Subject: Robot half of an electric tool changer

Hello,

Our handling robots carry 20 kg and change grippers many times a shift. We need the robot-side half of a tool changer that locks electrically, so that a tool stays on when air or power fails. We expect to buy 400 a year and need a works cost below EUR 650.

It bolts to our adapter, 80 mm square and 10 mm thick, with four through M5 threads on a 62 mm square, each with a 7 H8 seat 1.7 mm deep. Housing and air fittings must stay within 135 x 95 mm and 60 mm above the adapter, and weigh under 900 g with the lead. Beside the adapter, the housing may drop 10 mm below its face; screws may reach 25 mm.

Our tool plates are 75 mm across. Each has a spigot 56 mm in diameter and 12 mm long, its end chamfered 1 mm, with three 90 degree niches 120 degrees apart, centred 5.7 mm below the coupling face. Six air ports lie in the spigot's end in three pairs, one in line with a niche and one 90 degrees to each side of it; the ports of a pair are 14 mm apart, on a line 22.5 mm from the axis. Feed them separately from 6 mm tube at up to 7 bar, with at least 3 mm bore. We also need a 30 mm clear passage through the middle.

Taken one at a time, it must bear 1,500 N of pull, 80 Nm of bending and 120 Nm of twist. The coupling faces must stay shut under pull and bending.

Power is 24 V from an eight-pin male M8 connector beside the wrist: 0.6 A running, 1.2 A peak. One signal commands it and two report open and closed. Locking may take 1 s. A broken command wire must not drop the tool, and we must be able to release it by hand without power. The drive and electronics need IP54.

Regards,
Automation purchasing

# The design

Heights count from the mounting face; x points to the front, away from the drive.

**Holding the faces shut**

1. *Clamp force.* Bending governs. The tool tips about the edge of the cup's face, 67.4 mm across inside its chamfer, so 80 Nm needs 80 / 0.0337 = 2,370 N. I aim for 3,000 N. The locking elements stand 0.3 mm below the niches' centres, so they press only on the lower flank, at 45 degrees. Friction aside, the axial force then equals the radial one, so each of three locking elements must press with 1,000 N.

2. *Balls.* A sliding pin guided over 12 mm would push the collar to about 97 mm, past the 95 mm allowed, and need its own grinding. An 8 mm bought ball works in a 4.6 mm wall and keeps the collar at 82 mm. Its stroke is 2.7 mm. A 0.3 mm lip at the seat's mouth keeps it in when no tool is there.

3. *One flat ring drives all three.* A tapered sleeve would need about 9 mm of axial travel for the same wedge, and a push on both sides of the bore. A cam ring turns in a slot 4.95 mm high and takes its push at one lever. Its first ramp moves each ball 2.1 mm; the second moves it 0.6 mm and flattens to 4 degrees.

4. *The ring is also the spring.* The niches stop the balls 0.2 mm short of full stroke, so the ring must stretch. Its slim spans are 3.1 x 4.8 mm. I estimate 1,000 N a ball, changing by about a quarter for each 0.05 mm; this is to be tested.

**Staying locked without current**

5. *A crank, not a toothed sector.* At a friction of 0.1 the preload resists with 3 x 1,000 N x (29.5 mm x tan 4° + 33.5 mm x 0.1) = 16 Nm, or about 320 N at the lever. A sector would need all of that from the gears, while a crank's leverage grows towards dead centre; and with a sector, one degree of error would shift the balls 0.04 mm. The crank stops 20 degrees past dead centre, which costs only 0.02 mm. There any push from the ring only presses it against its stop.

6. *Gears.* A flat 32 x 17 mm motor sits under a plate, with three spur stages above it. The ratio is 54/13 x 54/12 x 66/12 = 103. The crank's 182 degrees take 52 motor turns, or 0.52 s at 6,000 rpm without load.

7. *A slip clutch in the first wheel.* It takes the rotor's blow at a stop or jam. It is set to 0.18 Nm, above the 0.14 Nm that the motor gives there at 1 A. The crank then sees at most 0.18 x 4.5 x 5.5 = 4.5 Nm.

**Keeping the middle free and the mass down**

8. *Aluminium body, steel cup.* The balls need hard seats, but the body holds roughly 110 cm³ of metal, which would be over 800 g in steel. So of these two, only the cup is hardened steel. Four M4 screws hold it. In the worst direction, 80 Nm loads one with 80,000 x 56 / 4,966 = 900 N, about 100 MPa.

9. *Twist goes through two pins.* They stand 57 mm apart, so 120 Nm gives 2,100 N each. The diamond pin's 13.4 mm² carries 157 MPa.

10. *Drive beside the bore.* This leaves 36 mm clear. The lid rises 1.35 mm above the coupling face, but only behind x = -39, outside the 75 mm tool plate. The bottom tray is 8 mm deep and starts 1 mm behind the adapter.

**Six lines, one cable**

11. *Air.* Push-in cartridges sit in 10 H8 seats. A 4.5 mm cross drilling and a 3.5 mm riser lead to each soft nozzle, which stands 0.5 mm proud for the spigot to squeeze. O-rings of 1.5 mm in 1.15 mm glands seal cup to body.

12. *Signals.* A sensor sees the crank gear's magnet only past dead centre and reports CLOSED. A second reads the lever's magnet for OPEN. The command input is pulled to "lock", so a broken wire reads as a command to lock.

13. *Keeping dirt out.* Foam 2 mm thick is squeezed to 1.35 mm under both covers. Where the ring passes under the lid, oiled felt closes the loop.

14. *Mounting and hand release.* Two bushes centre the body on the adapter. One long screw has a 4 mm pilot that enters the M5 thread's core first. A plugged hole in the tray leads a screwdriver to the motor's slotted shaft.

**How each family is made at 400 a year**

- Body, motor plate, gear bridge: milled aluminium 6061. Pockets open from above or below, with round inside corners.
- Cup: 420 stainless, turned, milled, hardened and ground. It has no threads, and its ball seats are drilled from outside.
- Cam ring: 440C, laser blank, milled, hardened, wire eroded and ground. It therefore has one thickness and radii in its corners.
- Wheels, pinion shafts, crank gear: hobbed 42CrMo4. Wheels are separate from pinions so that the hob can run out.
- Motor pinion: hobbed brass. Clutch hub: turned bronze. Roller: turned and hardened bearing steel.
- Centring bushes, pilot screw and keeper nut: turned stainless.
- Shroud, lid, bottom cover: laser-sintered PA12. Three mould tools would weigh on the cost at this volume, and sintering needs no draft.
- Nozzles and grommets: moulded rubber. Gaskets and felt: cut from sheet.
- Board: FR4, assembled and varnished.

Bought: motor, balls, cartridges, sintered bushes, disc spring, clutch nut, hardened pins, magnets, O-rings, spacers, blanking plug, lead with its M8 cable socket, and fasteners.

**Order of assembly**

1. Press cartridges and cup pins into the body; bond in the centring bushes.
2. Screw the board to the end wall.
3. Build the drive on its plate: motor with pinion, clutch, second shaft, crank gear, then bridge. Screw it in from below.
4. Fit the roller, greased ring and O-rings.
5. Load the cup with nozzles and balls, lower it through the ring and screw it down.
6. Connect motor and lead; fit gasket, bottom cover and plug.
7. Lay on the lid's gasket, push the lid on from behind, so that its felt lies against the ring, and screw it down.
8. Add mounting screws, keeper nut and shroud. To mount it on a robot, take shroud and nut off again.

**Check against the request**

- Size: met. 120.5 x 85 mm over the fittings and 50.8 mm high; tray with its plug 9 mm and pilot 22 mm below the face.
- Mass: 810 g with lead by estimate; to be weighed.
- Adapter, air ports and M8 connector: met by holes 62 mm apart, bushes 1.3 mm proud, nozzle pairs 14 mm apart and 22.5 mm out, and an eight-pin socket.
- Spigot: fit not shown. The cup is 56 x 12 mm as well, so the play must be settled once the buyer gives the spigot's tolerances.
- Passage: met, 36 mm.
- Air: bore met, 3.5 mm at the narrowest; tightness at 7 bar to be tested.
- Pull and bending: bending is missed after wear. When new, 3,000 N of clamp gives 101 Nm before the faces part; to be tested, since it rests on the ring's stiffness and on friction at the niches. Wear of 0.05 mm leaves 2,250 N and 76 Nm, which misses the 80 Nm. Pull isn't shown either: friction's share must still come off those 2,250 N before they are set against 1,500 N. Before the design is released, ring and stroke must be reworked to keep 2,370 N after wear and friction. So must the drive, still within 1 s and 1.2 A, because on poorly greased ramps the crank has hardly any torque to spare.
- Twist: the cup's pins suffice, at 157 MPa of some 900 in shear and about 150 of the aluminium's 275 at their holes; centring bushes, ring and ball contacts to be tested.
- Locking in 1 s: estimated at 0.65 to 0.9 s; to be tested.
- Current: 0.5 A running, limited to 1 A at the start; to be tested.
- Holding without power or air: met by the crank past dead centre, as the lock uses no air.
- Broken wire: depends on firmware, still to be written; to be tested.
- Reporting closed: missed, since CLOSED shows where the crank stands, not whether a tool is held.
- Reporting open: to be tested with the lever's magnet.
- Hand release: not shown. It takes 52 turns of a screwdriver 5.5 mm beside the adapter; the buyer must say whether the wrist leaves room.
- IP54: to be tested.
- Cost: not costed; this must be done against EUR 650 before release. Untooled covers, spur gears and catalogue parts serve it.
- Life: not shown. The ring's fatigue and the ramps' wear must be worked out for a number of changes that the buyer has yet to state.

Two more points stay open. The ramps must stay greased, because at a friction of 0.2 the crank needs nearly all its estimated 2.5 Nm. There are no air valves, so lines must be vented before release. A forgotten one blows at whoever frees the tool by hand, so the manual that comes with each changer forbids tool changes until the robot's air supply has a hand-operated dump valve, and control valves that let all six lines empty through it. It also says to vent the lines there before a screwdriver goes into the tray. Whether the robots can have these valves is to be asked of the buyer.

Gravest is that nothing senses whether a tool is present: CLOSED could appear with a tool that isn't held and may fall. No changer may ship until CLOSED also depends on a seated tool. Still to be worked out are a sensor that feels the tool plate against the coupling face, and a way for its signal past cup and ring to the board. The model doesn't have these changes yet: it still has the ring, stroke and drive from before the rework, and it lacks the sensing of a seated tool.

design.py (build123d, millimetres) builds the pieces and their assembly, and ends with product, the parts list, where each made piece names the folder of its shop programs. Its other words: bodies: what moves as one, the first standing still; joins: how the copies of a body hold; joints: a tree, each at 0 in the pose drawn; after: joints that move first; holds_by: the pair that keeps a setting, or hand, or load; flexible: thin and springy; stops: copies that meet at the end of a range; loops: pins that close a linkage; couples: gears, screws, belts and cables; followers: pushed along until they touch; cables: drawn only; order: each copy with the way it comes from, and how far; show: about six seconds of the product at work; stands: false if it is held, hung or bolted down; mounted: what a wall, door or bench holds; comes_out: pulls right out; along: threaded on before the wire is fixed; hosted: borne by the machine named in part_of; pushed: stays until it is moved on; part_of: the larger machine; carries: the load of its use; yearly: how many are made in a year; spec: the ratings, loads, sizes and flows of such a product; harnesses: wires and cables with their ends, holds and runs, cut to length; tolerances: datums, sizes and fits that matter, by piece. Part 1 of 2:

FILE: design.py
"""Electric robot tool changer, robot side: a geared crank turns a cam ring, which drives three balls into the tool's spigot."""

from math import acos, asin, atan2, copysign, cos, degrees, pi, radians, sin, tan

from build123d import *


# Heights count from the mounting face.
LIFT = 22  # mounting face above the tip of the front screw
FACE_Z = 49.45  # coupling face
DECK_Z = FACE_Z - 11  # seam under lid and collar
GAP = 0.25  # play round the sintered covers
UP = (Align.CENTER, Align.CENTER, Align.MIN)
DOWN = (Align.CENTER, Align.CENTER, Align.MAX)


def polar(radius, angle, centre=(0, 0)):
    return centre[0] + radius * cos(radians(angle)), centre[1] + radius * sin(radians(angle))


def both_sides(*points):
    return [(x, side * y) for x, y in points for side in (-1, 1)]


# Body
FOOT, FOOT_H, FOOT_R = 75, 8, 9
TOWER_R, BLEND_R, BORE = 39, 6.5, 36
BOX_END, BOX_W, BOX_R = -78, 50, 10  # drive compartment
MOUNT_PITCH, MOUNT_HOLE = 62, 5.3
MOUNTS = both_sides((MOUNT_PITCH / 2, MOUNT_PITCH / 2), (-MOUNT_PITCH / 2, MOUNT_PITCH / 2))
BUSH_D, BUSH_L, BUSH_SEAT = 7, 3, 1.7  # seats 7 H8, here and in the adapter
FRONT_THREAD, PILOT_D = 21, 4  # the front screw's pilot passes the core of the adapter's M5 hole
M5_HEAD, M5_HIGH, M5_KEY = 8.5, 5, 4  # ISO 4762
KEEPER_D, KEEPER_H, KEEPER_Z, KEEPER_EDGE = 7, 3.5, -12.5, 0.3  # finger-tight on that screw for shipping; it comes off for mounting
GROOVE_W, GROOVE_H, GROOVE_Y, GROOVE_FROM = 6, 6.5, 9.5, 12
RELIEF_AT, RELIEF_R, RELIEF_H, RELIEF_X = (4, -4), 25, 11, -19  # leads the cable round the bore
WELL_END, WELL_W, WELL_R = -75, 31, 3.5  # room for board and gear bridge
BAY_END, BAY_FRONT, BAY_W, BAY_R = -66.2, -26, 43, 4  # motor bay
LIP, REBATE_H, REBATE_FRONT = 1.2, 3.85, -18.2  # rebates for the gaskets
GASKET_T, GASKET_GAP = 2, 1.35  # closed-cell foam, squeezed a third
PIN_FIT, RUN = 0.02, 0.05  # on the diameter: grip or play of a pin or bush, running play
HUB_PRESS, WHEEL_PRESS = 0.025, 0.03  # the gears' press seats, ground to h6, over their H7 bores
PITCHES = {2.5: 0.45, 3: 0.5, 4: 0.7, 5: 0.8, 6: 0.5, 8: 1}
M25_DEPTH, M3_DEPTH, M4_DEPTH, TAB_DEPTH = 6, 7, 11.5, 6.8  # blind tapped holes
M25_CLEAR, M3_CLEAR, M4_CLEAR, SUNK_HEAD, TAB_HEAD = 2.9, 3.4, 4.5, 5.6, 4.7

# Cup and balls
RIM_D, CUP_BORE, CUP_DEPTH, CUP_FLOOR, ENTRY = 68, 56, 12, 5, (2.2, 1.5)  # takes the tool plate's spigot, 56 x 12, with three 90 degree niches
CUP_EDGE, CUP_ROOT = 0.3, 0.9
TRACK_D, CUP_LEAD, RUN_OUT_R, RUN_OUT_DEPTH = 65.2, 0.5, 0.5, 0.6  # the cam ring runs here
POCKET_D, BALL_ROOM_D, BALL_ROOM_H = TRACK_D + 0.2, 8, 1.8
FLOOR_Z = FACE_Z - CUP_DEPTH
SEAT_Z = FLOOR_Z - CUP_FLOOR
CUP_SCREWS = both_sides(polar(24, 45), polar(24, 148))
CUP_SINK_D, CUP_SINK = 7.3, 3
DOWELS = [polar(28.7, 58), polar(28.7, 226)]  # one round, one diamond
DOWEL_WAY = degrees(atan2(DOWELS[0][1] - DOWELS[1][1], DOWELS[0][0] - DOWELS[1][0]))
DOWEL_D, DOWEL_L, DOWEL_IN, DOWEL_SEAT, DOWEL_HOLE, DOWEL_PLAY, DOWEL_MOUTH = 5, 16, 13, 14, 3.4, 0.04, 5.5
BALL_D, BALL_SEAT, BALL_MOUTH, BALL_ANGLES = 8, 8.05, 7.8, (0, 120, 240)
BALL_Z = FACE_Z - CUP_DEPTH / 2
BALL_OPEN = (CUP_BORE + BALL_D) / 2
BALLS = [polar(BALL_OPEN, a) for a in BALL_ANGLES]
BALL_STROKE, BALL_SPARE, BALL_LIP = 2.7, 0.1, 0.3  # a lip at the seat's mouth keeps the ball in

# Air
PORT_SIDES, PORT_PITCH, PORT_Z = (-90, 0, 90), 14, 25
PORTS = [Rot(0, 0, a) * Pos(FOOT / 2, s * PORT_PITCH / 2, PORT_Z) * Rot(0, 90, 0) for a in PORT_SIDES for s in (-1, 1)]
PORT_D, PORT_DEPTH, PORT_MOUTH, SPOT_D, SPOT_H = 10, 11.3, 10.6, 11.5, 1  # seats 10 H8 for press-in cartridges, which seal in the bore
TUBE_D, FITTING_OUT, RELEASE_D, RELEASE_T, SEAL_AT = 6, 5, 12.5, 3, 7.5  # push-in for 6 mm tube, ISO 14743
RISER_AT, RISER_D, CROSS_D, CROSS_DEPTH = 22.5, 3.5, 4.5, 17  # drillings
RISERS = [polar(s * PORT_PITCH / 2, a + 90, polar(RISER_AT, a)) for a in PORT_SIDES for s in (-1, 1)]
NOZZLE_D, NOZZLE_IN, NOZZLE_PROUD, NOZZLE_LIP = 7.5, 2.5, 0.5, 6.2  # the lip lies within the spigot's 1 mm chamfer
UNDERCUT_D, UNDERCUT_H = 8.4, 1
ORING_BORE, ORING_CORD, GLAND_D, GLAND_H = 4, 1.5, 7.2, 1.15

# Gear train: motor pinion, two pinion shafts with their wheels, and the crank gear
# Teeth, clutch, roller, raceways, balls and the ring's track are packed with lithium EP grease, NLGI 2.
MODULE, SHIFT, BACKLASH = 0.4, 0.3, 0.04
MOTOR_TEETH, PINION_TEETH, WHEEL_TEETH, CRANK_TEETH = 13, 12, 54, 66
RATIO = WHEEL_TEETH / MOTOR_TEETH * WHEEL_TEETH / PINION_TEETH * CRANK_TEETH / PINION_TEETH
STAGE, LAST_STAGE = MODULE * (PINION_TEETH + WHEEL_TEETH) / 2, MODULE * (PINION_TEETH + CRANK_TEETH) / 2
SPREAD, MOTOR_WAY = degrees(asin(STAGE / 2 / LAST_STAGE)), 125
CRANK_AT = (-52, 0)
FIRST_AT, SECOND_AT = polar(LAST_STAGE, -SPREAD, CRANK_AT), polar(LAST_STAGE, SPREAD, CRANK_AT)
MOTOR_AT = polar(MODULE * (MOTOR_TEETH + WHEEL_TEETH) / 2, MOTOR_WAY, FIRST_AT)
SHAFTS, PIN_D, PIN_L = [FIRST_AT, SECOND_AT], 3, 20
BEARING_D, BEARING_L, JOURNAL_D = 5, 3, PIN_D - 0.03  # sintered bushes, ISO 2795
MOTOR_Z, PLATE_T, BRIDGE_T, END_PLAY = 20, 4, 2.5, 0.1
PLATE_Z, BRIDGE_Z = MOTOR_Z + PLATE_T, MOTOR_Z + PIN_L
GEAR_Z, ROOF_Z = PLATE_Z + END_PLAY, BRIDGE_Z - BRIDGE_T
SEAT_D, SHANK_D, SHAFT_L, HUB_D = 3.8, 3.6, ROOF_Z - END_PLAY - GEAR_Z, 7
WHEEL_T, PINION_T, PINION_Z, CRANK_T = 2.4, 3.5, PLATE_Z + 0.5, 5
FIRST_SEAT, FIRST_SHOULDER, SECOND_SHOULDER = 1, 5.1, 7.9  # clutch hub and wheel are pressed home against the teeth
# A slip clutch takes the rotor's blow at a jam or a stop. Its nut is set to 0.18 Nm, a third over what the motor gives, and locked.
CLUTCH_D, CLUTCH_FLANGE_D, CLUTCH_FLANGE_T, CLUTCH_WEB, CLUTCH_NUT_D, CLUTCH_NUT_T = 6, 14, 0.7, 1.5, 8, 2
CLUTCH_BORE = CLUTCH_D + 0.03  # the wheel stays free when the press seat swells its hub
DISC_D, DISC_BORE, DISC_T, DISC_FREE, DISC_FITTED = 12.5, 6.2, 0.5, 0.85, 0.7
CLUTCH_L = CLUTCH_FLANGE_T + CLUTCH_WEB + DISC_FITTED + CLUTCH_NUT_T
CLUTCH_Z = GEAR_Z + FIRST_SHOULDER - CLUTCH_L
MOTOR_D, MOTOR_L, MOTOR_BOSS, SHAFT_D, TERMINAL_AT = 32, 17, 6.5, 2.3, 10
PINION_BORE, OVERRIDE_D = SHAFT_D - PIN_FIT, 4  # without power, a screwdriver through the bottom cover turns the motor's slotted shaft
MOTOR_PITCH, MOTOR_SINK = 17, 0.5
MOTOR_SCREWS = [polar(MOTOR_PITCH / 2, a, MOTOR_AT) for a in (90, 270)]
PLATE_PLAY = 0.2
PLATE_END = BAY_END + PLATE_PLAY
PLATE_SCREWS, BRIDGE_SCREWS = both_sides((-30, 18.5), (-60, 18.5)), both_sides((-63, 12))
SPIGOT_D, SPIGOT_H, SPIGOT_PLAY, SPIGOT_SEAT = 4.6, 1.5, 0.03, 1.8  # the bridge's legs locate in the plate
THROW, CRANK_PIN_D, CRANK_PIN_L, ARC_SLOT = 7.5, 4, 14, 4.2
CRANK_OPEN, CRANK_SHUT = 80, -102  # shut, the crank stands 20 degrees past dead centre
CRANK_PIN_AT, CRANK_PIN_SEAT = polar(THROW, CRANK_OPEN, CRANK_AT), CRANK_PIN_D - 0.012
ROLLER_D, ROLLER_L, ROLLER_FLANGE_D, ROLLER_FLANGE_T = 8, 6, 10, 0.7  # the flange is caught under the lever
FLAG_R, FLAG_WAY = 13.3, -80  # a magnet among the crank gear's idle teeth reaches the CLOSED switch only past dead centre
FLAG_PLACE = Rot(0, 0, FLAG_WAY) * Pos(FLAG_R, 0, SHAFT_L - CRANK_T / 2) * Rot(0, 90, 0)

# Cam ring
# The ring is the lock's spring. The tool's niches stop the balls 0.2 short of their stroke, which bends it to 1000 N a ball;
# 0.05 of wear or tolerance changes that by a quarter.
RING_R, BAND_R, RING_T, RING_PLAY = 38.2, 36, 4.8, 0.05
RECESS_PLAY, RECESS_R = 0.3, 4.4
LIFT_RAMP, LOCK_RAMP = 30, 4  # the last ramp locks itself
RACE_R, RACE_DEPTH = 4.3, 0.3  # a raceway that fits the ball is ground along each ramp, and ends clear of the locked ball
RING_Z = BALL_Z - RING_T / 2
TOWER_Z, RIM_Z = RING_Z - RING_PLAY, RING_Z + RING_T + 2 * RING_PLAY
LEVER_WAY, LEVER_L, LEVER_W, LEVER_TIP = degrees(atan2(CRANK_PIN_AT[1], CRANK_PIN_AT[0])), 68, 16, 6
SWING = 180 - degrees(asin(THROW / CRANK_AT[0])) - LEVER_WAY
RACES = [(-SWING - LOCK_RAMP, (BALL_OPEN - BALL_STROKE) * cos(radians(LOCK_RAMP)) + BALL_D / 2, -0.5, 6.2),  # normal, distance of the floor, from, to
         (-LIFT_RAMP, (BALL_OPEN + BALL_SPARE) * cos(radians(LIFT_RAMP)) + BALL_D / 2, 11.2, 14.7)]
GUIDE_FROM, GUIDE_TO, GUIDE_W = 39.5, 59, ROLLER_D + 0.1
MAGNET_D, MAGNET_L, MAGNET_HOLE = 3, 3, 3.1

# Covers
LID_TOP, LID_CROWN, LID_EDGE, LID_STEP = 50.8, 0.9, 4, -38.5
COLLAR_R, COLLAR_TOP, COLLAR_EDGE, COLLAR_WALL = 41, FACE_Z - 0.55, 5.5, 1.4
CEILING_Z = COLLAR_TOP - COLLAR_WALL
LID_PLAY, LEVER_WINDOW = 0.5, 34  # where the cam ring passes under the lid
WIPER_W, WIPER_T, WIPER_BITE, PAD_R, PAD_W, PAD_T = 47, 2, 0.5, 42, 5, 6  # oiled felt on the ring closes the lid gasket's loop
STRUT_W, CAP_TOP, CAP_EDGE, CAP_FROM = 16.5, 18, 5.5, 14
TAB_END, TAB_Y, TAB_BOTTOM, TAB_SCREW_X, TAB_SCREW_Z = -41, 27.5, 29, -38, 32.5
TAB_SCREWS = [Pos(TAB_SCREW_X, s * TAB_Y, TAB_SCREW_Z) * Rot(-90 * s, 0, 0) for s in (-1, 1)]
LID_SCREWS = both_sides((-72, 18.5), (-42, 21))
LID_SEAT, LID_DEEP_SEAT = 46.8, 42.8  # the first lid screw lies deep in its hole
TRAY_H, TRAY_EDGE = 8, 3
TRAY_FRONT, TRAY_WALL, TONGUE_Z = -41, 2, 0.2  # the tray stays clear of an 80 mm adapter
COVER_SCREWS = LID_SCREWS[:2] + both_sides((-22.3, 9.5))

# Board and lead
BOARD_W, BOARD_H, BOARD_T, BOARD_Z, SPACER_L = 28, 41, 1.6, 5.5, 2.5
BOARD_HOLES, BOARD_HOLE = [(-9.5, 15), (9.5, 28)], 3.7
BOARD_PLACE = Plane.YZ.offset(WELL_END + SPACER_L).location * Pos(0, BOARD_Z)
BOARD_SCREWS = [Pos(BOX_END, y, BOARD_Z + z) * Rot(0, -90, 0) for y, z in BOARD_HOLES]
CABLE_D, CABLE_Z = 4.9, 4
JACKET = 17  # of the lead, inside the grommet
GROMMET_AT, GROMMET_W, GROMMET_T, GROMMET_H, CHANNEL_W, CHANNEL_L = (-22.5, -17), 9, 3.5, 8, 5.4, 16
GRIP_AT, SQUEEZE = (33, -GROOVE_Y), 0.4  # a second grommet keeps the lead in its groove
GROMMET_Z = REBATE_H + GROMMET_H / 2
PLUG_X, PLUG_ARM, PLUG_D, PLUG_H, NUT_D, NUT_L = 79, 24, 9.6, 11, 10, 8


def span(x0, x1, width, radius, mode=Mode.ADD):
    """A rounded rectangle from x0 to x1 in the open sketch."""
    with Locations(((x0 + x1) / 2, 0)):
        RectangleRounded(x1 - x0, width, radius, mode=mode)


def level(points, z):
    return [Pos(x, y, z) for x, y in points]


def prism(outline, z0, z1, mode=Mode.ADD):
    extrude(Pos(0, 0, z0) * outline, z1 - z0, dir=(0, 0, 1), mode=mode)


def drilled(places, diameter, depth):
    with Locations(*places):
        Cylinder(diameter / 2, depth, align=DOWN, mode=Mode.SUBTRACT)


def pointed(places, diameter, depth):
    drilled(places, diameter, depth)
    with Locations(*[place * Pos(0, 0, -depth) for place in places]):
        Cone(0, diameter / 2, diameter / 2 * tan(radians(20)), align=DOWN, mode=Mode.SUBTRACT)


def tapped(places, size, depth):
    drilled(places, size, depth)
    pointed(places, size - PITCHES[size], depth + 3 * PITCHES[size])


def bevelled(places, mouth, angle=90):
    """A lead-in at the mouths of holes."""
    with Locations(*places):
        Cone(mouth / 2 - 1, mouth / 2, 1 / tan(radians(angle / 2)), align=DOWN, mode=Mode.SUBTRACT)


def from_below(points, z):
    return [place * Rot(180, 0, 0) for place in level(points, z)]


def countersunk(places, depth, head=SUNK_HEAD, sunk=0.01):
    """Seats for countersunk M2.5 screws, whose heads lie at the places."""
    drilled(places, M25_CLEAR, depth)
    with Locations(*places):
        Cone(1.25, head / 2, head / 2 - 1.25, align=DOWN, mode=Mode.SUBTRACT)
        Cylinder(head / 2, sunk, align=UP, mode=Mode.SUBTRACT)


def rounded_polygon(corners):
    with BuildSketch() as shape:
        Polygon(*[(x, y) for x, y, _ in corners], align=None)
        for x, y, radius in corners:
            fillet(shape.vertices().sort_by_distance((x, y))[0], radius)
    return shape.sketch


def box_outline(inset=0, front=0):
    with BuildSketch() as box:
        with Locations((BOX_END + inset, 0)):
            Rectangle(front - BOX_END - inset, BOX_W - 2 * inset, align=(Align.MIN, Align.CENTER))
        fillet(box.vertices().group_by(Axis.X)[0], BOX_R - inset)
        fillet(box.vertices().group_by(Axis.X)[-1], WELL_R)
    return box.sketch


def foot_outline():
    with BuildSketch() as foot:
        RectangleRounded(FOOT, FOOT, FOOT_R)
        add(box_outline())
        offset(amount=BLEND_R)
        offset(amount=-BLEND_R)
    return foot.sketch


def tower_outline(grow=0):
    with BuildSketch() as tower:
        Circle(TOWER_R + grow)
        add(box_outline(-grow))
        fillet(tower.vertices().filter_by_position(Axis.X, -TOWER_R, 0), BLEND_R - grow)
    return tower.sketch


def well_outline():
    with BuildSketch() as well:
        span(WELL_END, FIRST_AT[0], WELL_W, WELL_R)
        with Locations((FIRST_AT[0], 0)):
            SlotCenterToCenter(STAGE, MODULE * WHEEL_TEETH + 1.5, rotation=90)
    return well.sketch


def bay_outline():
    with BuildSketch() as bay:
        span(BAY_END, BAY_FRONT, BAY_W, BAY_R)
        span(WELL_END, CRANK_AT[0], WELL_W, WELL_R)
    return bay.sketch


def relief_outline():
    with BuildSketch() as relief:
        with Locations(RELIEF_AT):
            Circle(RELIEF_R)
        split(bisect_by=Plane.YZ.offset(RELIEF_X))
        fillet(relief.vertices().group_by(Axis.X)[0], WELL_R)
    return relief.sketch


def grommet_outline(centre):
    with BuildSketch() as seat:
        with Locations(centre):
            SlotOverall(GROMMET_W, GROMMET_T, rotation=90)
    return seat.sketch


def lid_room():
    with BuildSketch() as room:
        span(WELL_END, LID_SCREWS[-1][0], BAY_W, BAY_R)
        span(WELL_END, 0, LEVER_WINDOW, BAY_R)
        for x, y in LID_SCREWS:
            with Locations((x, y * 1.1)):
                RectangleRounded(8.5, 12, 4, mode=Mode.SUBTRACT)
        Circle(TOWER_R + LID_PLAY, mode=Mode.SUBTRACT)
    return room.sketch


def pad_outline():
    with BuildSketch() as pads:
        Circle(PAD_R)
        Circle(RING_R - WIPER_BITE, mode=Mode.SUBTRACT)
        Rectangle(PAD_R, WIPER_W, align=(Align.MAX, Align.CENTER), mode=Mode.INTERSECT)
        Rectangle(3 * PAD_R, WIPER_W - 2 * PAD_W, mode=Mode.SUBTRACT)
    return pads.sketch


def pad_seat():
    """Under the lid the tower is cut back flush with the ring, so that the pads lie on both."""
    reach = degrees(asin(WIPER_W / 2 / RING_R))
    with BuildSketch() as seat:
        with BuildLine(mode=Mode.PRIVATE):
            way = CenterArc((0, 0), PAD_R, 180 - reach, 2 * reach)
        SlotArc(way, 2 * (PAD_R - RING_R))
    return seat.sketch


def tower_top():
    with BuildSketch() as top:
        Circle(TOWER_R)
        add(pad_seat(), mode=Mode.SUBTRACT)
    return top.sketch


def wiper_outline():
    with BuildSketch() as wiper:
        Circle(RING_R)
        Circle(RIM_D / 2 - WIPER_BITE, mode=Mode.SUBTRACT)
        Rectangle(PAD_R, WIPER_W, align=(Align.MAX, Align.CENTER), mode=Mode.INTERSECT)
        add(pad_outline())
    return wiper.sketch


def feet(screws):
    """Pads beside the screws, outside the seal, by which a cover bears on the body."""
    with BuildSketch() as pads:
        for x, y in screws:
            with Locations(Pos(x, y) * Rot(0, 0, 0 if x > BAY_FRONT else copysign(90, y))):
                Rectangle(8, 5, align=(Align.MIN, Align.CENTER))
    return pads.sketch


def ring_room(floor):
    """The room under the collar in which the cam ring turns."""
    with BuildPart() as room:
        with Locations((0, 0, floor)):
            Cylinder(COLLAR_R - COLLAR_WALL, CEILING_Z - floor, align=UP)
        fillet(room.edges().sort_by(Axis.Z)[-1], 3.4)
        Cylinder(RIM_D / 2 + GAP, LID_TOP, align=UP)
    return room.part


def make_body():
    with BuildPart() as body:
        prism(tower_outline(), FOOT_H, DECK_Z)
        prism(foot_outline(), 0, DECK_Z, Mode.INTERSECT)
        prism(tower_top(), DECK_Z, TOWER_Z)  # closes the collar over the flats
        prism(foot_outline(), 0, FOOT_H)
        Cylinder(BORE / 2, TOWER_Z, align=UP, mode=Mode.SUBTRACT)
        drilled([Pos(0, 0, TOWER_Z)], POCKET_D, TOWER_Z - SEAT_Z)
        drilled(level(BALLS, TOWER_Z), BALL_ROOM_D, BALL_ROOM_H)
        prism(well_outline(), PLATE_Z, TOWER_Z, Mode.SUBTRACT)
        prism(bay_outline(), 0, PLATE_Z, Mode.SUBTRACT)
        prism(box_outline(LIP, REBATE_FRONT), 0, REBATE_H, Mode.SUBTRACT)
        prism(relief_outline(), 0, RELIEF_H, Mode.SUBTRACT)
        prism(grommet_outline(GROMMET_AT), 0, REBATE_H + GROMMET_H, Mode.SUBTRACT)
        prism(grommet_outline(GRIP_AT), 0, GROMMET_H, Mode.SUBTRACT)
        with Locations(GROMMET_AT):
            Box(CHANNEL_L, CHANNEL_W, GROMMET_Z + CHANNEL_W / 2, align=UP, mode=Mode.SUBTRACT)
        for side in PORT_SIDES:
            with BuildSketch(Plane.YZ.rotated((0, 0, side)).offset(GROOVE_FROM)):
                with GridLocations(2 * GROOVE_Y, 0, 2, 1):
                    SlotOverall(2 * GROOVE_H, GROOVE_W, rotation=90)
            extrude(amount=FOOT / 2, mode=Mode.SUBTRACT)
        drilled(level(MOUNTS, FOOT_H), MOUNT_HOLE, FOOT_H)
        drilled(from_below(MOUNTS, 0), BUSH_D, BUSH_SEAT)
        drilled(PORTS, SPOT_D, SPOT_H)
        pointed(PORTS, PORT_D, PORT_DEPTH)
        bevelled([port * Pos(0, 0, -SPOT_H) for port in PORTS], PORT_MOUTH, 60)
        drilled(PORTS, CROSS_D, CROSS_DEPTH)
        drilled(level(RISERS, SEAT_Z), RISER_D, SEAT_Z - PORT_Z)
        drilled(level(RISERS, SEAT_Z), GLAND_D, GLAND_H)
        tapped(level(CUP_SCREWS, SEAT_Z), 4, M4_DEPTH)
        drilled(level(DOWELS, SEAT_Z), DOWEL_D - PIN_FIT, DOWEL_SEAT)
        tapped(level(LID_SCREWS, DECK_Z), 3, M3_DEPTH)
        tapped(from_below(PLATE_SCREWS, PLATE_Z), 3, M3_DEPTH)
        tapped(from_below(COVER_SCREWS, REBATE_H), 2.5, M25_DEPTH)
        tapped(TAB_SCREWS, 2.5, TAB_DEPTH)
        countersunk(BOARD_SCREWS, WELL_END - BOX_END)
    return body.part


def make_cup():
    bore, track, rim = CUP_BORE / 2, TRACK_D / 2, RIM_D / 2
    with BuildPart() as cup:
        with BuildSketch(Plane.XZ):
            Polygon((BORE / 2, SEAT_Z), (track - CUP_LEAD, SEAT_Z), (track, SEAT_Z + CUP_LEAD), (track, RIM_Z), (rim, RIM_Z),
                    (rim, FACE_Z - CUP_EDGE), (rim - CUP_EDGE, FACE_Z), (bore + ENTRY[0], FACE_Z), (bore, FACE_Z - ENTRY[1]), (bore, FLOOR_Z),
                    (BORE / 2 + CUP_EDGE, FLOOR_Z), (BORE / 2, FLOOR_Z - CUP_EDGE), align=None)
            fillet(vertices().sort_by_distance((bore, FLOOR_Z))[0], CUP_ROOT)
            with Locations((rim, RIM_Z - RUN_OUT_R)):
                SlotOverall(2 * (rim - track + RUN_OUT_DEPTH), 2 * RUN_OUT_R, mode=Mode.SUBTRACT)
        revolve(axis=Axis.Z)
        drilled(level(CUP_SCREWS, FLOOR_Z), M4_CLEAR, CUP_FLOOR)
        drilled(level(CUP_SCREWS, FACE_Z), CUP_SINK_D, CUP_DEPTH + CUP_SINK)
        drilled(level(RISERS, FLOOR_Z), RISER_D, CUP_FLOOR)
        drilled(level(RISERS, FACE_Z), NOZZLE_D, CUP_DEPTH + NOZZLE_IN)
        drilled(level(RISERS, FLOOR_Z - NOZZLE_IN + UNDERCUT_H), UNDERCUT_D, UNDERCUT_H)
        drilled(from_below(DOWELS, SEAT_Z), DOWEL_D + DOWEL_PLAY, DOWEL_HOLE)
        bevelled(from_below(DOWELS, SEAT_Z), DOWEL_MOUTH)
        seats = [Rot(0, 0, a) * Pos(rim, 0, BALL_Z) * Rot(0, 90, 0) for a in BALL_ANGLES]
        drilled(seats, BALL_SEAT, rim - bore - BALL_LIP)
        drilled(seats, BALL_MOUTH, rim - bore + 1)
    return cup.part


def corners_of(sides):
    """Each side is its normal, its distance from the axis, and the radius to the next."""
    sides = [(radians(way), far, radius) for way, far, radius in sides]
    return [((p * sin(b) - q * sin(a)) / sin(b - a), (q * cos(a) - p * cos(b)) / sin(b - a), radius)
            for (a, p, radius), (b, q, _) in zip(sides, sides[1:] + sides[:1])]


def cam_corners():
    """Corners (x, y, radius) of the ring's inside: bore, locking ramp, lifting ramp and recess for each ball."""
    (lock_way, lock), (lift_way, lift) = [(way, floor - RACE_DEPTH) for way, floor, *_ in RACES]
    recess = [(way, BALL_OPEN * cos(radians(way)) + BALL_D / 2 + RECESS_PLAY, radius) for way, radius in ((-50, RECESS_R), (50, 1))]
    lobe = [(-108, lock, lock), (lock_way, lock, 5), (lift_way, lift, 0.5), *recess]
    return corners_of([(a + way, far, radius) for a in BALL_ANGLES for way, far, radius in lobe])


def guide_corners():
    ends = (GUIDE_FROM, -1), (GUIDE_TO, -1), (GUIDE_TO, 1), (GUIDE_FROM, 1)
    return [(*polar(side * GUIDE_W / 2, LEVER_WAY + 90, polar(far, LEVER_WAY)), ROLLER_D / 2) for far, side in ends]


def ring_outline():
    """Two slim spans, and a full, round one that carries the lever and passes the wipers."""
    hoop = [(-34, BAND_R, 20), (24, BAND_R, BAND_R), (88, BAND_R, 18), (122, RING_R, RING_R), (232, RING_R, 15), (266, BAND_R, BAND_R)]
    with BuildSketch() as ring:
        taper = [(0, LEVER_W / 2), (GUIDE_TO, LEVER_W / 2), (LEVER_L, LEVER_TIP / 2)]
        Polygon(*[(x, -y) for x, y in taper], *taper[::-1], align=None)
        add(rounded_polygon(corners_of(hoop)), rotation=-LEVER_WAY)
        for end, radius in ((0, 6), (-2, 8), (-1, 1)):
            fillet(ring.vertices().filter_by_position(Axis.X, BAND_R, LEVER_L).group_by(Axis.X)[end], radius)
    return Rot(0, 0, LEVER_WAY) * ring.sketch


MAGNET_PLACE = Rot(0, 0, LEVER_WAY) * Pos(LEVER_L, 0, BALL_Z) * Rot(0, 90, 0)


def make_cam_ring():
    with BuildPart() as ring:
        with BuildSketch(Plane.XY.offset(RING_Z)):
            add(ring_outline())
            add(rounded_polygon(cam_corners()), mode=Mode.SUBTRACT)
            add(rounded_polygon(guide_corners()), mode=Mode.SUBTRACT)
        extrude(amount=RING_T)
        for way, floor, start, end in RACES:
            drilled([Rot(0, 0, a + way) * Pos(floor - RACE_R, start, BALL_Z) * Rot(90, 0, 180) for a in BALL_ANGLES], 2 * RACE_R, end - start)
        drilled([MAGNET_PLACE], MAGNET_HOLE, MAGNET_L)
    return ring.part


def make_shroud():
    with BuildPart() as caps:
        prism(foot_outline(), FOOT_H, CAP_TOP)
        fillet(caps.edges().group_by(Axis.Z)[-1], CAP_EDGE)
        for way in (0, 90):
            Box(2 * CAP_FROM, 2 * FOOT, CAP_TOP, rotation=(0, 0, way), align=UP, mode=Mode.SUBTRACT)
        with BuildSketch(Plane.XY.offset(FOOT_H)):
            for mount in MOUNTS[:2]:
                SlotCenterPoint((0, 0), mount, 9)
        extrude(amount=5.4, mode=Mode.SUBTRACT)  # room for the mounting screws' heads
    with BuildPart() as tabs:
        with Locations((TAB_END / 2, 0, TAB_BOTTOM)):
            Box(-TAB_END, 2 * TAB_Y, COLLAR_TOP - TAB_BOTTOM, align=UP)
        fillet(tabs.edges().filter_by(Axis.Y).group_by(Axis.X)[0], 2.5)
        fillet(tabs.edges().filter_by(Plane.XZ).filter_by_position(Axis.X, TAB_END, -1), 1)
    with BuildPart() as shroud:
        with Locations((0, 0, DECK_Z)):
            Cylinder(COLLAR_R, COLLAR_TOP - DECK_Z, align=UP)
        fillet(shroud.edges().sort_by(Axis.Z)[-1], COLLAR_EDGE)
        with BuildSketch(Plane.XY.offset(CAP_TOP - 1)):
            for way in (45, -45):
                Rectangle(3 * COLLAR_R, STRUT_W, rotation=way)
            Circle(COLLAR_R, mode=Mode.INTERSECT)
        extrude(amount=DECK_Z - CAP_TOP + 1)
        add([caps.part, tabs.part])
        add(ring_room(TOWER_Z - GAP), mode=Mode.SUBTRACT)
        prism(tower_outline(GAP), 0, TOWER_Z + GAP, Mode.SUBTRACT)
        prism(box_outline(-GAP), 0, LID_TOP, Mode.SUBTRACT)
        countersunk(TAB_SCREWS, 3, head=TAB_HEAD)
    return shroud.part


def make_lid():
    with BuildPart() as lid:
        with BuildSketch(Plane.YZ):
            with BuildLine():
                edge = LID_TOP - LID_CROWN
                ThreePointArc((-TAB_Y, edge), (0, LID_TOP), (TAB_Y, edge))
                Polyline((TAB_Y, edge), (TAB_Y, DECK_Z), (-TAB_Y, DECK_Z), (-TAB_Y, edge))
            make_face()
        extrude(amount=BOX_END - 1)
        prism(box_outline(front=LID_EDGE), DECK_Z, LID_TOP + 1, Mode.INTERSECT)
        fillet(lid.faces().sort_by(Axis.Z)[-1].edges().filter_by_position(Axis.X, BOX_END - 1, -1), LID_EDGE)
        split(bisect_by=Plane((LID_STEP, 0, COLLAR_TOP), z_dir=(-1, 0, -1)))
        with BuildSketch(Plane.YZ):
            with Locations((0, DECK_Z)):
                Rectangle(BOX_W, COLLAR_TOP - DECK_Z, align=(Align.CENTER, Align.MIN))
        extrude(amount=TAB_END)
        for radius, top in ((TOWER_R, TOWER_Z), (RING_R, RING_Z + RING_T)):
            Cylinder(radius + LID_PLAY, top + LID_PLAY, align=UP, mode=Mode.SUBTRACT)
        Box(2 * COLLAR_R, LEVER_WINDOW, RING_Z + RING_T + LID_PLAY, align=UP, mode=Mode.SUBTRACT)
        Cylinder(RIM_D / 2 + GAP, LID_TOP, align=UP, mode=Mode.SUBTRACT)
        prism(lid_room(), DECK_Z, CEILING_Z, Mode.SUBTRACT)
        prism(pad_outline(), DECK_Z, CEILING_Z, Mode.SUBTRACT)
        prism(wiper_outline(), CEILING_Z - WIPER_T, CEILING_Z, Mode.SUBTRACT)
        prism(box_outline(LIP) - feet(LID_SCREWS), DECK_Z, DECK_Z + GASKET_GAP, Mode.SUBTRACT)
        drilled(level(LID_SCREWS, LID_TOP), M3_CLEAR, LID_TOP - DECK_Z)
        drilled(level(LID_SCREWS, LID_TOP), 6, LID_TOP - LID_SEAT)
        drilled(level(LID_SCREWS[:1], LID_TOP), 6, LID_TOP - LID_DEEP_SEAT)
    return lid.part


def make_bottom_cover():
    with BuildPart() as cover:
        prism(box_outline(front=TRAY_FRONT), -TRAY_H, 0)
        fillet(cover.edges().group_by(Axis.Z)[0], TRAY_EDGE)
        prism(box_outline(LIP + GAP, TRAY_FRONT), 0, TONGUE_Z)
        tongue = box_outline(LIP + GAP, REBATE_FRONT - GAP)
        prism(tongue, TONGUE_Z, REBATE_H - GASKET_GAP)
        prism(tongue & feet(COVER_SCREWS), TONGUE_Z, REBATE_H)
        with BuildSketch(Plane.XY.offset(TRAY_WALL - TRAY_H)):
            add(bay_outline())
            add(box_outline(front=TRAY_FRONT - TRAY_WALL), mode=Mode.INTERSECT)
            with Locations(*COVER_SCREWS):
                Circle(SUNK_HEAD / 2 + TRAY_WALL, mode=Mode.SUBTRACT)
        extrude(amount=TRAY_H + REBATE_H, mode=Mode.SUBTRACT)
        countersunk(from_below(COVER_SCREWS, TONGUE_Z), REBATE_H, sunk=TRAY_H + TONGUE_Z)
        drilled(from_below([MOTOR_AT], -TRAY_H), OVERRIDE_D, TRAY_WALL)
    return cover.part


def gasket(outline, openings, screws, hole):
    with BuildPart() as sheet:
        with BuildSketch():
            add(outline)
            add([*openings, feet(screws)], mode=Mode.SUBTRACT)
            with Locations(*screws):
                Circle(hole / 2, mode=Mode.SUBTRACT)
        extrude(amount=GASKET_T)
    return sheet.part


def make_lid_gasket():
    openings = [lid_room(), Circle(RING_R - SQUEEZE), Rectangle(2 * COLLAR_R, LEVER_WINDOW)]
    return gasket(box_outline(LIP + 0.1), openings, LID_SCREWS, M3_CLEAR)


def make_wiper():
    with BuildPart() as wiper:
        prism(wiper_outline(), 0, WIPER_T)
    return wiper.part


def make_wiper_pad():
    with BuildPart() as pad:
        prism(pad_outline().faces().sort_by(Axis.Y)[0], 0, PAD_T)
    return pad.part


def make_cover_gasket():
    return gasket(box_outline(LIP + 0.1, REBATE_FRONT - 0.1), [bay_outline()], COVER_SCREWS, M25_CLEAR)


def make_grommet():
    with BuildPart() as grommet:
        with BuildSketch(Plane.XZ):
            SlotOverall(GROMMET_W + SQUEEZE, GROMMET_T + SQUEEZE)
        extrude(amount=GROMMET_H / 2, both=True)
        Hole((CABLE_D - SQUEEZE) / 2)
    return grommet.part


def make_nozzle():
    outer, flange, top = NOZZLE_D / 2, UNDERCUT_D / 2, NOZZLE_IN + NOZZLE_PROUD
    with BuildPart() as nozzle:
        with BuildSketch(Plane.XZ):
            Polygon((2, 0), (flange, 0), (flange, UNDERCUT_H), (outer, UNDERCUT_H), (outer, NOZZLE_IN),
                    (NOZZLE_LIP / 2, top), (NOZZLE_LIP / 2 - 0.4, top), (2, 1.2), align=None)
        revolve(axis=Axis.Z)
    return nozzle.part


def plate_outline():
    with BuildSketch() as plate:
        span(PLATE_END, BAY_FRONT - PLATE_PLAY, BAY_W - 2 * PLATE_PLAY, BAY_R)
    return plate.sketch


def make_motor_plate():
    with BuildPart() as plate:
        prism(plate_outline(), MOTOR_Z, PLATE_Z)
        drilled(level([CRANK_AT], PLATE_Z), PIN_D - PIN_FIT, PLATE_T)
        drilled(level(SHAFTS, PLATE_Z), BEARING_D, PLATE_T)
        drilled(level(BRIDGE_SCREWS, PLATE_Z), SPIGOT_D, SPIGOT_SEAT)
        drilled(level([MOTOR_AT], PLATE_Z), MOTOR_BOSS + RUN, PLATE_T)
        drilled(level(PLATE_SCREWS + BRIDGE_SCREWS, PLATE_Z), M3_CLEAR, PLATE_T)
        countersunk(level(MOTOR_SCREWS, PLATE_Z), PLATE_T, SUNK_HEAD + 2 * MOTOR_SINK)
    return plate.part


def bridge_outline():
    with BuildSketch() as bridge:
        span(PLATE_END, FIRST_AT[0] + 4.5, WELL_W - 1, 3)
    return bridge.sketch


def bridge_legs():
    with BuildSketch() as legs:
        add(bridge_outline())
        split(bisect_by=Plane.YZ.offset(CRANK_AT[0] - 3), keep=Keep.BOTTOM)
        with Locations(CRANK_AT):
            Circle(tip_radius(CRANK_TEETH, -SHIFT) + 0.4, mode=Mode.SUBTRACT)
            Rectangle(BAY_W, 12, mode=Mode.SUBTRACT)
    return legs.sketch


def crank_slot():
    """The ends of this slot stop the crank pin."""
    play = degrees((ARC_SLOT - CRANK_PIN_D) / 2 / THROW)
    with BuildSketch() as slot:
        with BuildLine(mode=Mode.PRIVATE):
            way = CenterArc(CRANK_AT, THROW, CRANK_SHUT + play, CRANK_OPEN - CRANK_SHUT - 2 * play)
        SlotArc(way, ARC_SLOT)
    return slot.sketch


def make_gear_bridge():
    with BuildPart() as bridge:
        prism(bridge_outline() - crank_slot(), ROOF_Z, BRIDGE_Z)
        prism(bridge_legs(), PLATE_Z, ROOF_Z)
        with Locations(*level(BRIDGE_SCREWS, PLATE_Z)):
            Cylinder((SPIGOT_D - SPIGOT_PLAY) / 2, SPIGOT_H, align=DOWN)
        drilled(level([CRANK_AT], BRIDGE_Z), PIN_D + PIN_FIT, BRIDGE_T)
        drilled(level(SHAFTS, BRIDGE_Z), BEARING_D, BRIDGE_T)
        tapped(from_below(BRIDGE_SCREWS, PLATE_Z - SPIGOT_H), 3, M3_DEPTH + SPIGOT_H)
    return bridge.part


def tip_radius(teeth, shift):
    return MODULE * (teeth / 2 + 1 + shift)


def toothing(teeth, shift):
    """Involute teeth of 20 degrees, the first one on +x."""
    pressure, tip = radians(20), tip_radius(teeth, shift)
    base, root = MODULE * teeth / 2 * cos(pressure), tip - 2.25 * MODULE
    half = (pi / 2 + 2 * shift * tan(pressure) - BACKLASH / MODULE) / teeth + tan(pressure) - pressure

    def flank(tooth, side):
        rolls = [(r, acos(min(1, base / r))) for r in (root, (root + tip) / 2, tip)]
        return [polar(r, 360 * tooth / teeth + side * degrees(half - tan(roll) + roll)) for r, roll in rolls]

    with BuildSketch() as gear:
        with BuildLine():
            for tooth in range(teeth):
                rise, fall = flank(tooth, -1), flank(tooth, 1)
                add([Edge.make_three_point_arc(*rise), Edge.make_line(rise[2], fall[2]),
                     Edge.make_three_point_arc(*fall), Edge.make_line(fall[0], flank(tooth + 1, -1)[0])])
        make_face()
    return gear.sketch


def gear(teeth, shift, width, bore):
    with BuildPart() as wheel:
        prism(toothing(teeth, shift), 0, width)
        Hole(bore / 2)
    return wheel.part


def pinion_shaft(press, seat, start, end):
    """The press seat runs from seat to start, the teeth from start to end."""
    with BuildPart() as shaft:
        prism(toothing(PINION_TEETH, SHIFT), start, end)
        for diameter, z0, z1 in ((JOURNAL_D, -BEARING_L, SHAFT_L + BEARING_L), (SHANK_D, 0, SHAFT_L), (SEAT_D + press, seat, start)):
            with Locations((0, 0, z0)):
                Cylinder(diameter / 2, z1 - z0, align=UP)
        rims = shaft.edges().sort_by(Axis.Z)
        chamfer([rims[0], rims[-1]], 0.2)
    return shaft.part


def make_motor_pinion():
    return gear(MOTOR_TEETH, SHIFT, PINION_T, PINION_BORE)


def make_first_pinion():
    return pinion_shaft(HUB_PRESS, FIRST_SEAT, FIRST_SHOULDER, SECOND_SHOULDER)


def make_second_pinion():
    return pinion_shaft(WHEEL_PRESS, SECOND_SHOULDER - WHEEL_T, SECOND_SHOULDER, SHAFT_L)


def make_wheel():
    return gear(WHEEL_TEETH, -SHIFT, WHEEL_T, SEAT_D)


def make_clutch_wheel():
    with BuildPart() as wheel:
        add(gear(WHEEL_TEETH, -SHIFT, WHEEL_T, CLUTCH_BORE))
        drilled([Pos(0, 0, WHEEL_T)], CLUTCH_FLANGE_D, WHEEL_T - CLUTCH_WEB)
    return wheel.part


def make_clutch_hub():
    with BuildPart() as hub:
        Cylinder(CLUTCH_FLANGE_D / 2, CLUTCH_FLANGE_T, align=UP)
        Cylinder(CLUTCH_D / 2, CLUTCH_L, align=UP)
        Hole(SEAT_D / 2)
    return hub.part


def make_crank_gear():
    with BuildPart() as crank:
        prism(toothing(CRANK_TEETH, -SHIFT), SHAFT_L - CRANK_T, SHAFT_L)
        Cylinder(HUB_D / 2, SHAFT_L, align=UP)
        fillet([edge for edge in crank.edges().filter_by(GeomType.CIRCLE) if edge.is_closed and 1 < edge.center().Z < SHAFT_L - 1], 0.5)
        Hole((PIN_D + RUN) / 2)
        drilled([Pos(THROW, 0, SHAFT_L)], CRANK_PIN_SEAT, CRANK_T)
        drilled([FLAG_PLACE * Pos(0, 0, 1)], MAGNET_HOLE, MAGNET_L + 1)
    return crank.part


def sleeve(outer, inner, length, edge=0.2):
    with BuildPart() as tube:
        Cylinder(outer / 2, length, align=UP)
        chamfer(tube.edges().filter_by(GeomType.CIRCLE), edge)
        if inner:
            Hole(inner / 2)
    return tube.part


def make_roller():
    with BuildPart() as roller:
        add(sleeve(ROLLER_D, 0, ROLLER_L))
        Cylinder(ROLLER_FLANGE_D / 2, ROLLER_FLANGE_T, align=UP)
        Hole((CRANK_PIN_D + RUN) / 2)
    return roller.part


def make_centring_bush():
    return sleeve(BUSH_D - PIN_FIT, MOUNT_HOLE, BUSH_L)


def make_pilot_screw():
    with BuildPart() as screw:
        add(make_cap_screw(5, FRONT_THREAD, M5_HEAD, M5_HIGH, M5_KEY))
        Cylinder(PILOT_D / 2, FOOT_H + LIFT, align=DOWN)
        chamfer(screw.edges().sort_by(Axis.Z)[0], PILOT_D / 10)
        pointed([Pos(0, 0, M5_HIGH)], M5_KEY - 0.1, 0.6 * M5_HIGH)
    return screw.part


def make_keeper_nut():
    return sleeve(KEEPER_D, 5, KEEPER_H, KEEPER_EDGE)


def make_board():
    with BuildPart() as board:
        with BuildSketch():
            Rectangle(BOARD_W, BOARD_H, align=(Align.CENTER, Align.MIN))
            with Locations(*BOARD_HOLES):
                Circle(BOARD_HOLE / 2, mode=Mode.SUBTRACT)
        extrude(amount=BOARD_T)
    return board.part


# Bought parts
def socket(z, across, depth):
    with BuildSketch(Plane.XY.offset(z)) as hexagon:
        RegularPolygon(across / 2, 6, major_radius=False)
    extrude(hexagon.sketch, -depth, mode=Mode.SUBTRACT)


def make_cap_screw(d, length, head, high, key):
    with BuildPart() as screw:
        Cylinder(head / 2, high, align=UP)
        Cylinder(d / 2, length, align=DOWN)
        rims = screw.edges().filter_by(GeomType.CIRCLE).sort_by(Axis.Z)
        chamfer([rims[0], rims[-1]], d / 10)
        socket(high, key, 0.6 * high)
    return screw.part


def make_countersunk_screw(length, head=SUNK_HEAD, cross=False):
    with BuildPart() as screw:
        Cone(1.25, head / 2, head / 2 - 1.25, align=DOWN)
        Cylinder(1.25, length, align=DOWN)
        if cross:
            with PolarLocations(0, 2, angular_range=180):
                Box(2.6, 0.6, 1, align=DOWN, mode=Mode.SUBTRACT)
        else:
            socket(0, 1.5, 1.1)
    return screw.part


def make_spacer():
    with BuildPart() as spacer:
        Cylinder(2.55, SPACER_L, align=DOWN)
        Cylinder(BOARD_HOLE / 2 - 0.05, BOARD_T - 0.2, align=UP)
        Hole(1.25)
    return spacer.part


def make_diamond_pin():
    with BuildPart() as pin:
        Cylinder(DOWEL_D / 2, DOWEL_IN, align=UP)
        with BuildSketch():
            Polygon((2.1, 0), (0, 3.5), (-2.1, 0), (0, -3.5), align=None)
        extrude(amount=DOWEL_L)
        add(sleeve(DOWEL_D, 0, DOWEL_L), mode=Mode.INTERSECT)
    return pin.part


def make_disc_spring():
    with BuildPart() as disc:
        with BuildSketch(Plane.XZ):
            Polygon((DISC_D / 2, 0), (DISC_D / 2, DISC_T), (DISC_BORE / 2, DISC_FREE), (DISC_BORE / 2, DISC_FREE - DISC_T), align=None)
        revolve(axis=Axis.Z)
    return disc.part


def make_clutch_nut():
    with BuildPart() as nut:
        Cylinder(CLUTCH_NUT_D / 2, CLUTCH_NUT_T, align=UP)
        Hole(CLUTCH_D / 2)
        with Locations((0, 0, CLUTCH_NUT_T)):
            Box(CLUTCH_NUT_D + 1, 1, 0.8, align=DOWN, mode=Mode.SUBTRACT)
    return nut.part


def make_blanking_plug():
    with BuildPart() as plug:
        Cylinder(OVERRIDE_D / 2 + 1, 1, align=DOWN)
        Cylinder((OVERRIDE_D + SQUEEZE) / 2, TRAY_WALL + 1.5, align=UP)
        chamfer(plug.edges().sort_by(Axis.Z)[-1], 0.5)
    return plug.part


def make_fitting():
    land, grip = (PORT_D - 0.1) / 2, (PORT_D + 0.06) / 2
    with BuildPart() as fitting:
        with BuildSketch(Plane.XZ):
            Polygon((2, -10.5), (land, -10.5), (land, -5.5), (grip, -5), (grip, -SPOT_H), (5.5, -SPOT_H), (5.5, 0.8),
                    (3.6, 0.8), (3.6, FITTING_OUT - 0.2), (TUBE_D / 2 + 0.05, FITTING_OUT - 0.2), (TUBE_D / 2 + 0.05, -9.5), (2, -9.5), align=None)
            with Locations((PORT_D / 2, -SEAL_AT)):
                Rectangle(2 * GLAND_H, ORING_CORD + 0.5, mode=Mode.SUBTRACT)
        revolve(axis=Axis.Z)
    return fitting.part


def make_release_ring():
    with BuildPart() as ring:
        with Locations((0, 0, FITTING_OUT)):
            Cylinder(RELEASE_D / 2, RELEASE_T, align=DOWN)
        fillet(ring.edges().filter_by(GeomType.CIRCLE), 0.8)
        Hole(3.6)
    return ring.part


def make_motor():
    with BuildPart() as motor:
        Cylinder(MOTOR_D / 2, MOTOR_L, align=DOWN)
        fillet(motor.edges().filter_by(GeomType.CIRCLE), 0.8)
        Cylinder(MOTOR_BOSS / 2, 2, align=UP)
        Hole(SHAFT_D / 2 + 0.02)
        drilled(level(both_sides((0, MOTOR_PITCH / 2)), 0), 2.5, 3.5)
        with Locations(*level(both_sides((-TERMINAL_AT, 2.5)), -MOTOR_L)):
            Box(2, 0.4, 3, align=DOWN)
    return motor.part


def make_motor_shaft():
    with BuildPart() as shaft:
        add(sleeve(SHAFT_D, 0, PINION_Z + PINION_T))
        Box(0.5, 2 * SHAFT_D, 1, align=UP, mode=Mode.SUBTRACT)
    return shaft.part


def make_plug():
    with BuildPart() as plug:
        Cylinder(PLUG_D / 2, PLUG_H)
        for across, reach in ((9, PLUG_ARM / 2), (7.5, PLUG_ARM)):
            Cylinder(across / 2, reach, rotation=(0, -90, 0), align=UP)
        Cylinder(2.75, PLUG_H / 2 + NUT_L - 1, align=DOWN)
        drilled(from_below([(0, 0)] + [polar(1.7, 360 * k / 7) for k in range(7)], 1 - PLUG_H / 2 - NUT_L), 0.7, 5)
    return plug.part


def make_plug_nut():
    with BuildPart() as nut:
        with BuildSketch():
            Circle(NUT_D / 2)
            with PolarLocations(NUT_D / 2, 30):
                Rectangle(0.4, 0.4, rotation=45, mode=Mode.SUBTRACT)
        extrude(amount=NUT_L)
        Cylinder(4, NUT_L - 1.5, align=UP, mode=Mode.SUBTRACT)  # M8 x 1, IEC 61076-2-104
        Hole(2.75)
    return nut.part


if __name__ == "__main__":
    home = Pos(0, 0, LIFT)

    def at(point, z, turn=0):
        return home * Pos(*point, z) * Rot(0, 0, turn)

    def copies(places, piece):
        return [home * place * piece for place in places]

    grommet, sunk_screw, magnet = make_grommet(), make_countersunk_screw(6), sleeve(MAGNET_D, 0, MAGNET_L)
    crank = Pos(*CRANK_AT, GEAR_Z) * Rot(0, 0, CRANK_OPEN)
    second_turn = 180 + SPREAD + (SPREAD + 180 / CRANK_TEETH - CRANK_OPEN) * CRANK_TEETH / PINION_TEETH
    wiper_z = CEILING_Z - WIPER_T
    assembly = Compound(children=[
        home * make_body(),  # Body
        home * make_cup(),  # Cup
        home * make_cam_ring(),  # Cam ring
        home * make_shroud(),  # Shroud
        home * make_lid(),  # Lid
        home * make_bottom_cover(),  # Bottom cover
        at((0, 0), DECK_Z) * make_lid_gasket(),  # Lid gasket
        at((0, 0), wiper_z) * make_wiper(),  # Wiper
        *copies([Pos(0, 0, wiper_z - PAD_T), Pos(0, 0, wiper_z) * Rot(180, 0, 0)], make_wiper_pad()),  # Wiper pad
        at((0, 0), REBATE_H - GASKET_T) * make_cover_gasket(),  # Cover gasket
        at(MOTOR_AT, -TRAY_H) * make_blanking_plug(),  # Blanking plug
        at(GROMMET_AT, GROMMET_Z) * Plane.YZ.location * grommet,  # Grommet-1
        at(GRIP_AT, CABLE_Z) * Plane.YZ.location * grommet,  # Grommet-2
        *copies(level(RISERS, FLOOR_Z - NOZZLE_IN), make_nozzle()),  # Nozzle
        home * make_motor_plate(),  # Motor plate
        home * make_gear_bridge(),  # Gear bridge
        *copies(level(SHAFTS, PLATE_Z - BEARING_L) + level(SHAFTS, ROOF_Z), sleeve(BEARING_D + PIN_FIT, PIN_D, BEARING_L)),  # Shaft bush
        at(MOTOR_AT, PINION_Z, MOTOR_WAY + 180) * make_motor_pinion(),  # Motor pinion
        at(FIRST_AT, CLUTCH_Z) * make_clutch_hub(),  # Clutch hub
        at(FIRST_AT, CLUTCH_Z + CLUTCH_FLANGE_T, MOTOR_WAY + 180 / WHEEL_TEETH) * make_clutch_wheel(),  # Clutch wheel
        at(FIRST_AT, CLUTCH_Z + CLUTCH_FLANGE_T + CLUTCH_WEB) * make_disc_spring(),  # Disc spring
        at(FIRST_AT, CLUTCH_Z + CLUTCH_L - CLUTCH_NUT_T) * make_clutch_nut(),  # Clutch nut
        at(FIRST_AT, GEAR_Z, 90) * make_first_pinion(),  # First pinion
        at(SECOND_AT, GEAR_Z + SECOND_SHOULDER - WHEEL_T, 90 + 180 / WHEEL_TEETH) * make_wheel(),  # Wheel
        at(SECOND_AT, GEAR_Z, second_turn) * make_second_pinion(),  # Second pinion
        home * crank * make_crank_gear(),  # Crank gear
        at(CRANK_PIN_AT, BRIDGE_Z + END_PLAY) * make_roller(),  # Roller
        home * BOARD_PLACE * make_board(),  # Board
        *copies(level(MOUNTS[1:3], BUSH_SEAT - BUSH_L), make_centring_bush()),  # Centring bush
        at(MOUNTS[0], KEEPER_Z, -45) * make_keeper_nut(),  # Keeper nut
        *copies(level(BALLS, BALL_Z), Sphere(BALL_D / 2)),  # Ball
        *copies(level(RISERS, SEAT_Z - GLAND_H / 2), Torus((ORING_BORE + ORING_CORD) / 2, ORING_CORD / 2)),  # O-ring
        *copies(PORTS, make_fitting()),  # Fitting
        *copies([port * Pos(0, 0, -SEAL_AT) for port in PORTS], Torus((PORT_D - GLAND_H) / 2, ORING_CORD / 2)),  # Fitting seal
        *copies(PORTS, make_release_ring()),  # Release ring
        at(MOTOR_AT, MOTOR_Z) * make_motor(),  # Motor
        at(MOTOR_AT, 0) * make_motor_shaft(),  # Motor shaft
        at(CRANK_AT, MOTOR_Z) * sleeve(PIN_D, 0, PIN_L),  # Gear pin
        at(CRANK_PIN_AT, GEAR_Z + SHAFT_L - CRANK_T) * sleeve(CRANK_PIN_D, 0, CRANK_PIN_L),  # Crank pin
        at(DOWELS[0], SEAT_Z - DOWEL_IN) * sleeve(DOWEL_D, 0, DOWEL_L),  # Dowel
        at(DOWELS[1], SEAT_Z - DOWEL_IN, DOWEL_WAY) * make_diamond_pin(),  # Diamond pin
        *copies([place * Pos(0, 0, -MAGNET_L) for place in (MAGNET_PLACE, crank * FLAG_PLACE)], magnet),  # Magnet
        *copies([BOARD_PLACE * Pos(hole) for hole in BOARD_HOLES], make_spacer()),  # Spacer
        at((PLUG_X, -GROOVE_Y), CABLE_Z) * make_plug(),  # Plug
        at((PLUG_X, -GROOVE_Y), CABLE_Z - PLUG_H / 2 - NUT_L) * make_plug_nut(),  # Plug nut
        *copies(level(CUP_SCREWS, FLOOR_Z - CUP_SINK), make_cap_screw(4, 12, 7, 2.8, 2.5)),  # Cup screw
        *copies(level(LID_SCREWS[1:], LID_SEAT), make_cap_screw(3, 14, 5.5, 3, 2.5)),  # Lid screw
        *copies(from_below(BRIDGE_SCREWS + PLATE_SCREWS, MOTOR_Z) + level(LID_SCREWS[:1], LID_DEEP_SEAT), make_cap_screw(3, 10, 5.5, 3, 2.5)),  # Cap screw
        *copies(level(MOTOR_SCREWS, PLATE_Z - MOTOR_SINK), sunk_screw),  # Motor screw
        *copies(from_below(COVER_SCREWS, TONGUE_Z), make_countersunk_screw(8)),  # Cover screw
        *copies(BOARD_SCREWS, sunk_screw),  # Board screw
        *copies(TAB_SCREWS, make_countersunk_screw(6, TAB_HEAD, cross=True)),  # Tab screw
        *copies(level(MOUNTS[1:], FOOT_H), make_cap_screw(5, 14, M5_HEAD, M5_HIGH, M5_KEY)),  # Mounting screw
        at(MOUNTS[0], FOOT_H) * make_pilot_screw(),  # Pilot screw
    ])


def spot(point, z):
    return [*point, z + LIFT]


def named(piece, last, first=1):
    return [f"{piece}-{k}" for k in range(first, last + 1)]


def made(folder, material, finish):
    return {"folder": folder, "material": material, "finish": finish}


def thread(d, z0, z1, male=True, y=0):
    return {"male": male, "d": d, "pitch": PITCHES[d], "from": [0, y, z0], "to": [0, y, z1]}


def hinge(name, point, **more):
    return {"name": name, "type": "hinge", "on": "frame", "moves": name, "at": spot(point, GEAR_Z), "axis": [0, 0, 1], **more}


def put(what, way=(0, 0, 1), travel=50):
    return {"put": [what] if isinstance(what, str) else what, "from": list(way), "travel": travel}


BELOW, ALLOY, COVER_GREY = (0, 0, -1), "aluminium 6061-T6", "#4a4a4c plastic"
LOCKED = (CRANK_OPEN - CRANK_SHUT) * RATIO  # degrees of the motor
MOTOR = "brushed DC motor 32 x 17, 24 V 12 W, 6000 rpm, stall 1.2 A, slotted rear shaft"
FITTING = "push-in cartridge fitting with O-ring, pressed into a 10 mm seat, 6 mm tube, 10 bar"
PLUG = "moulded cable socket M8 A, 8 pins, angled, 30 V, 1.5 A"
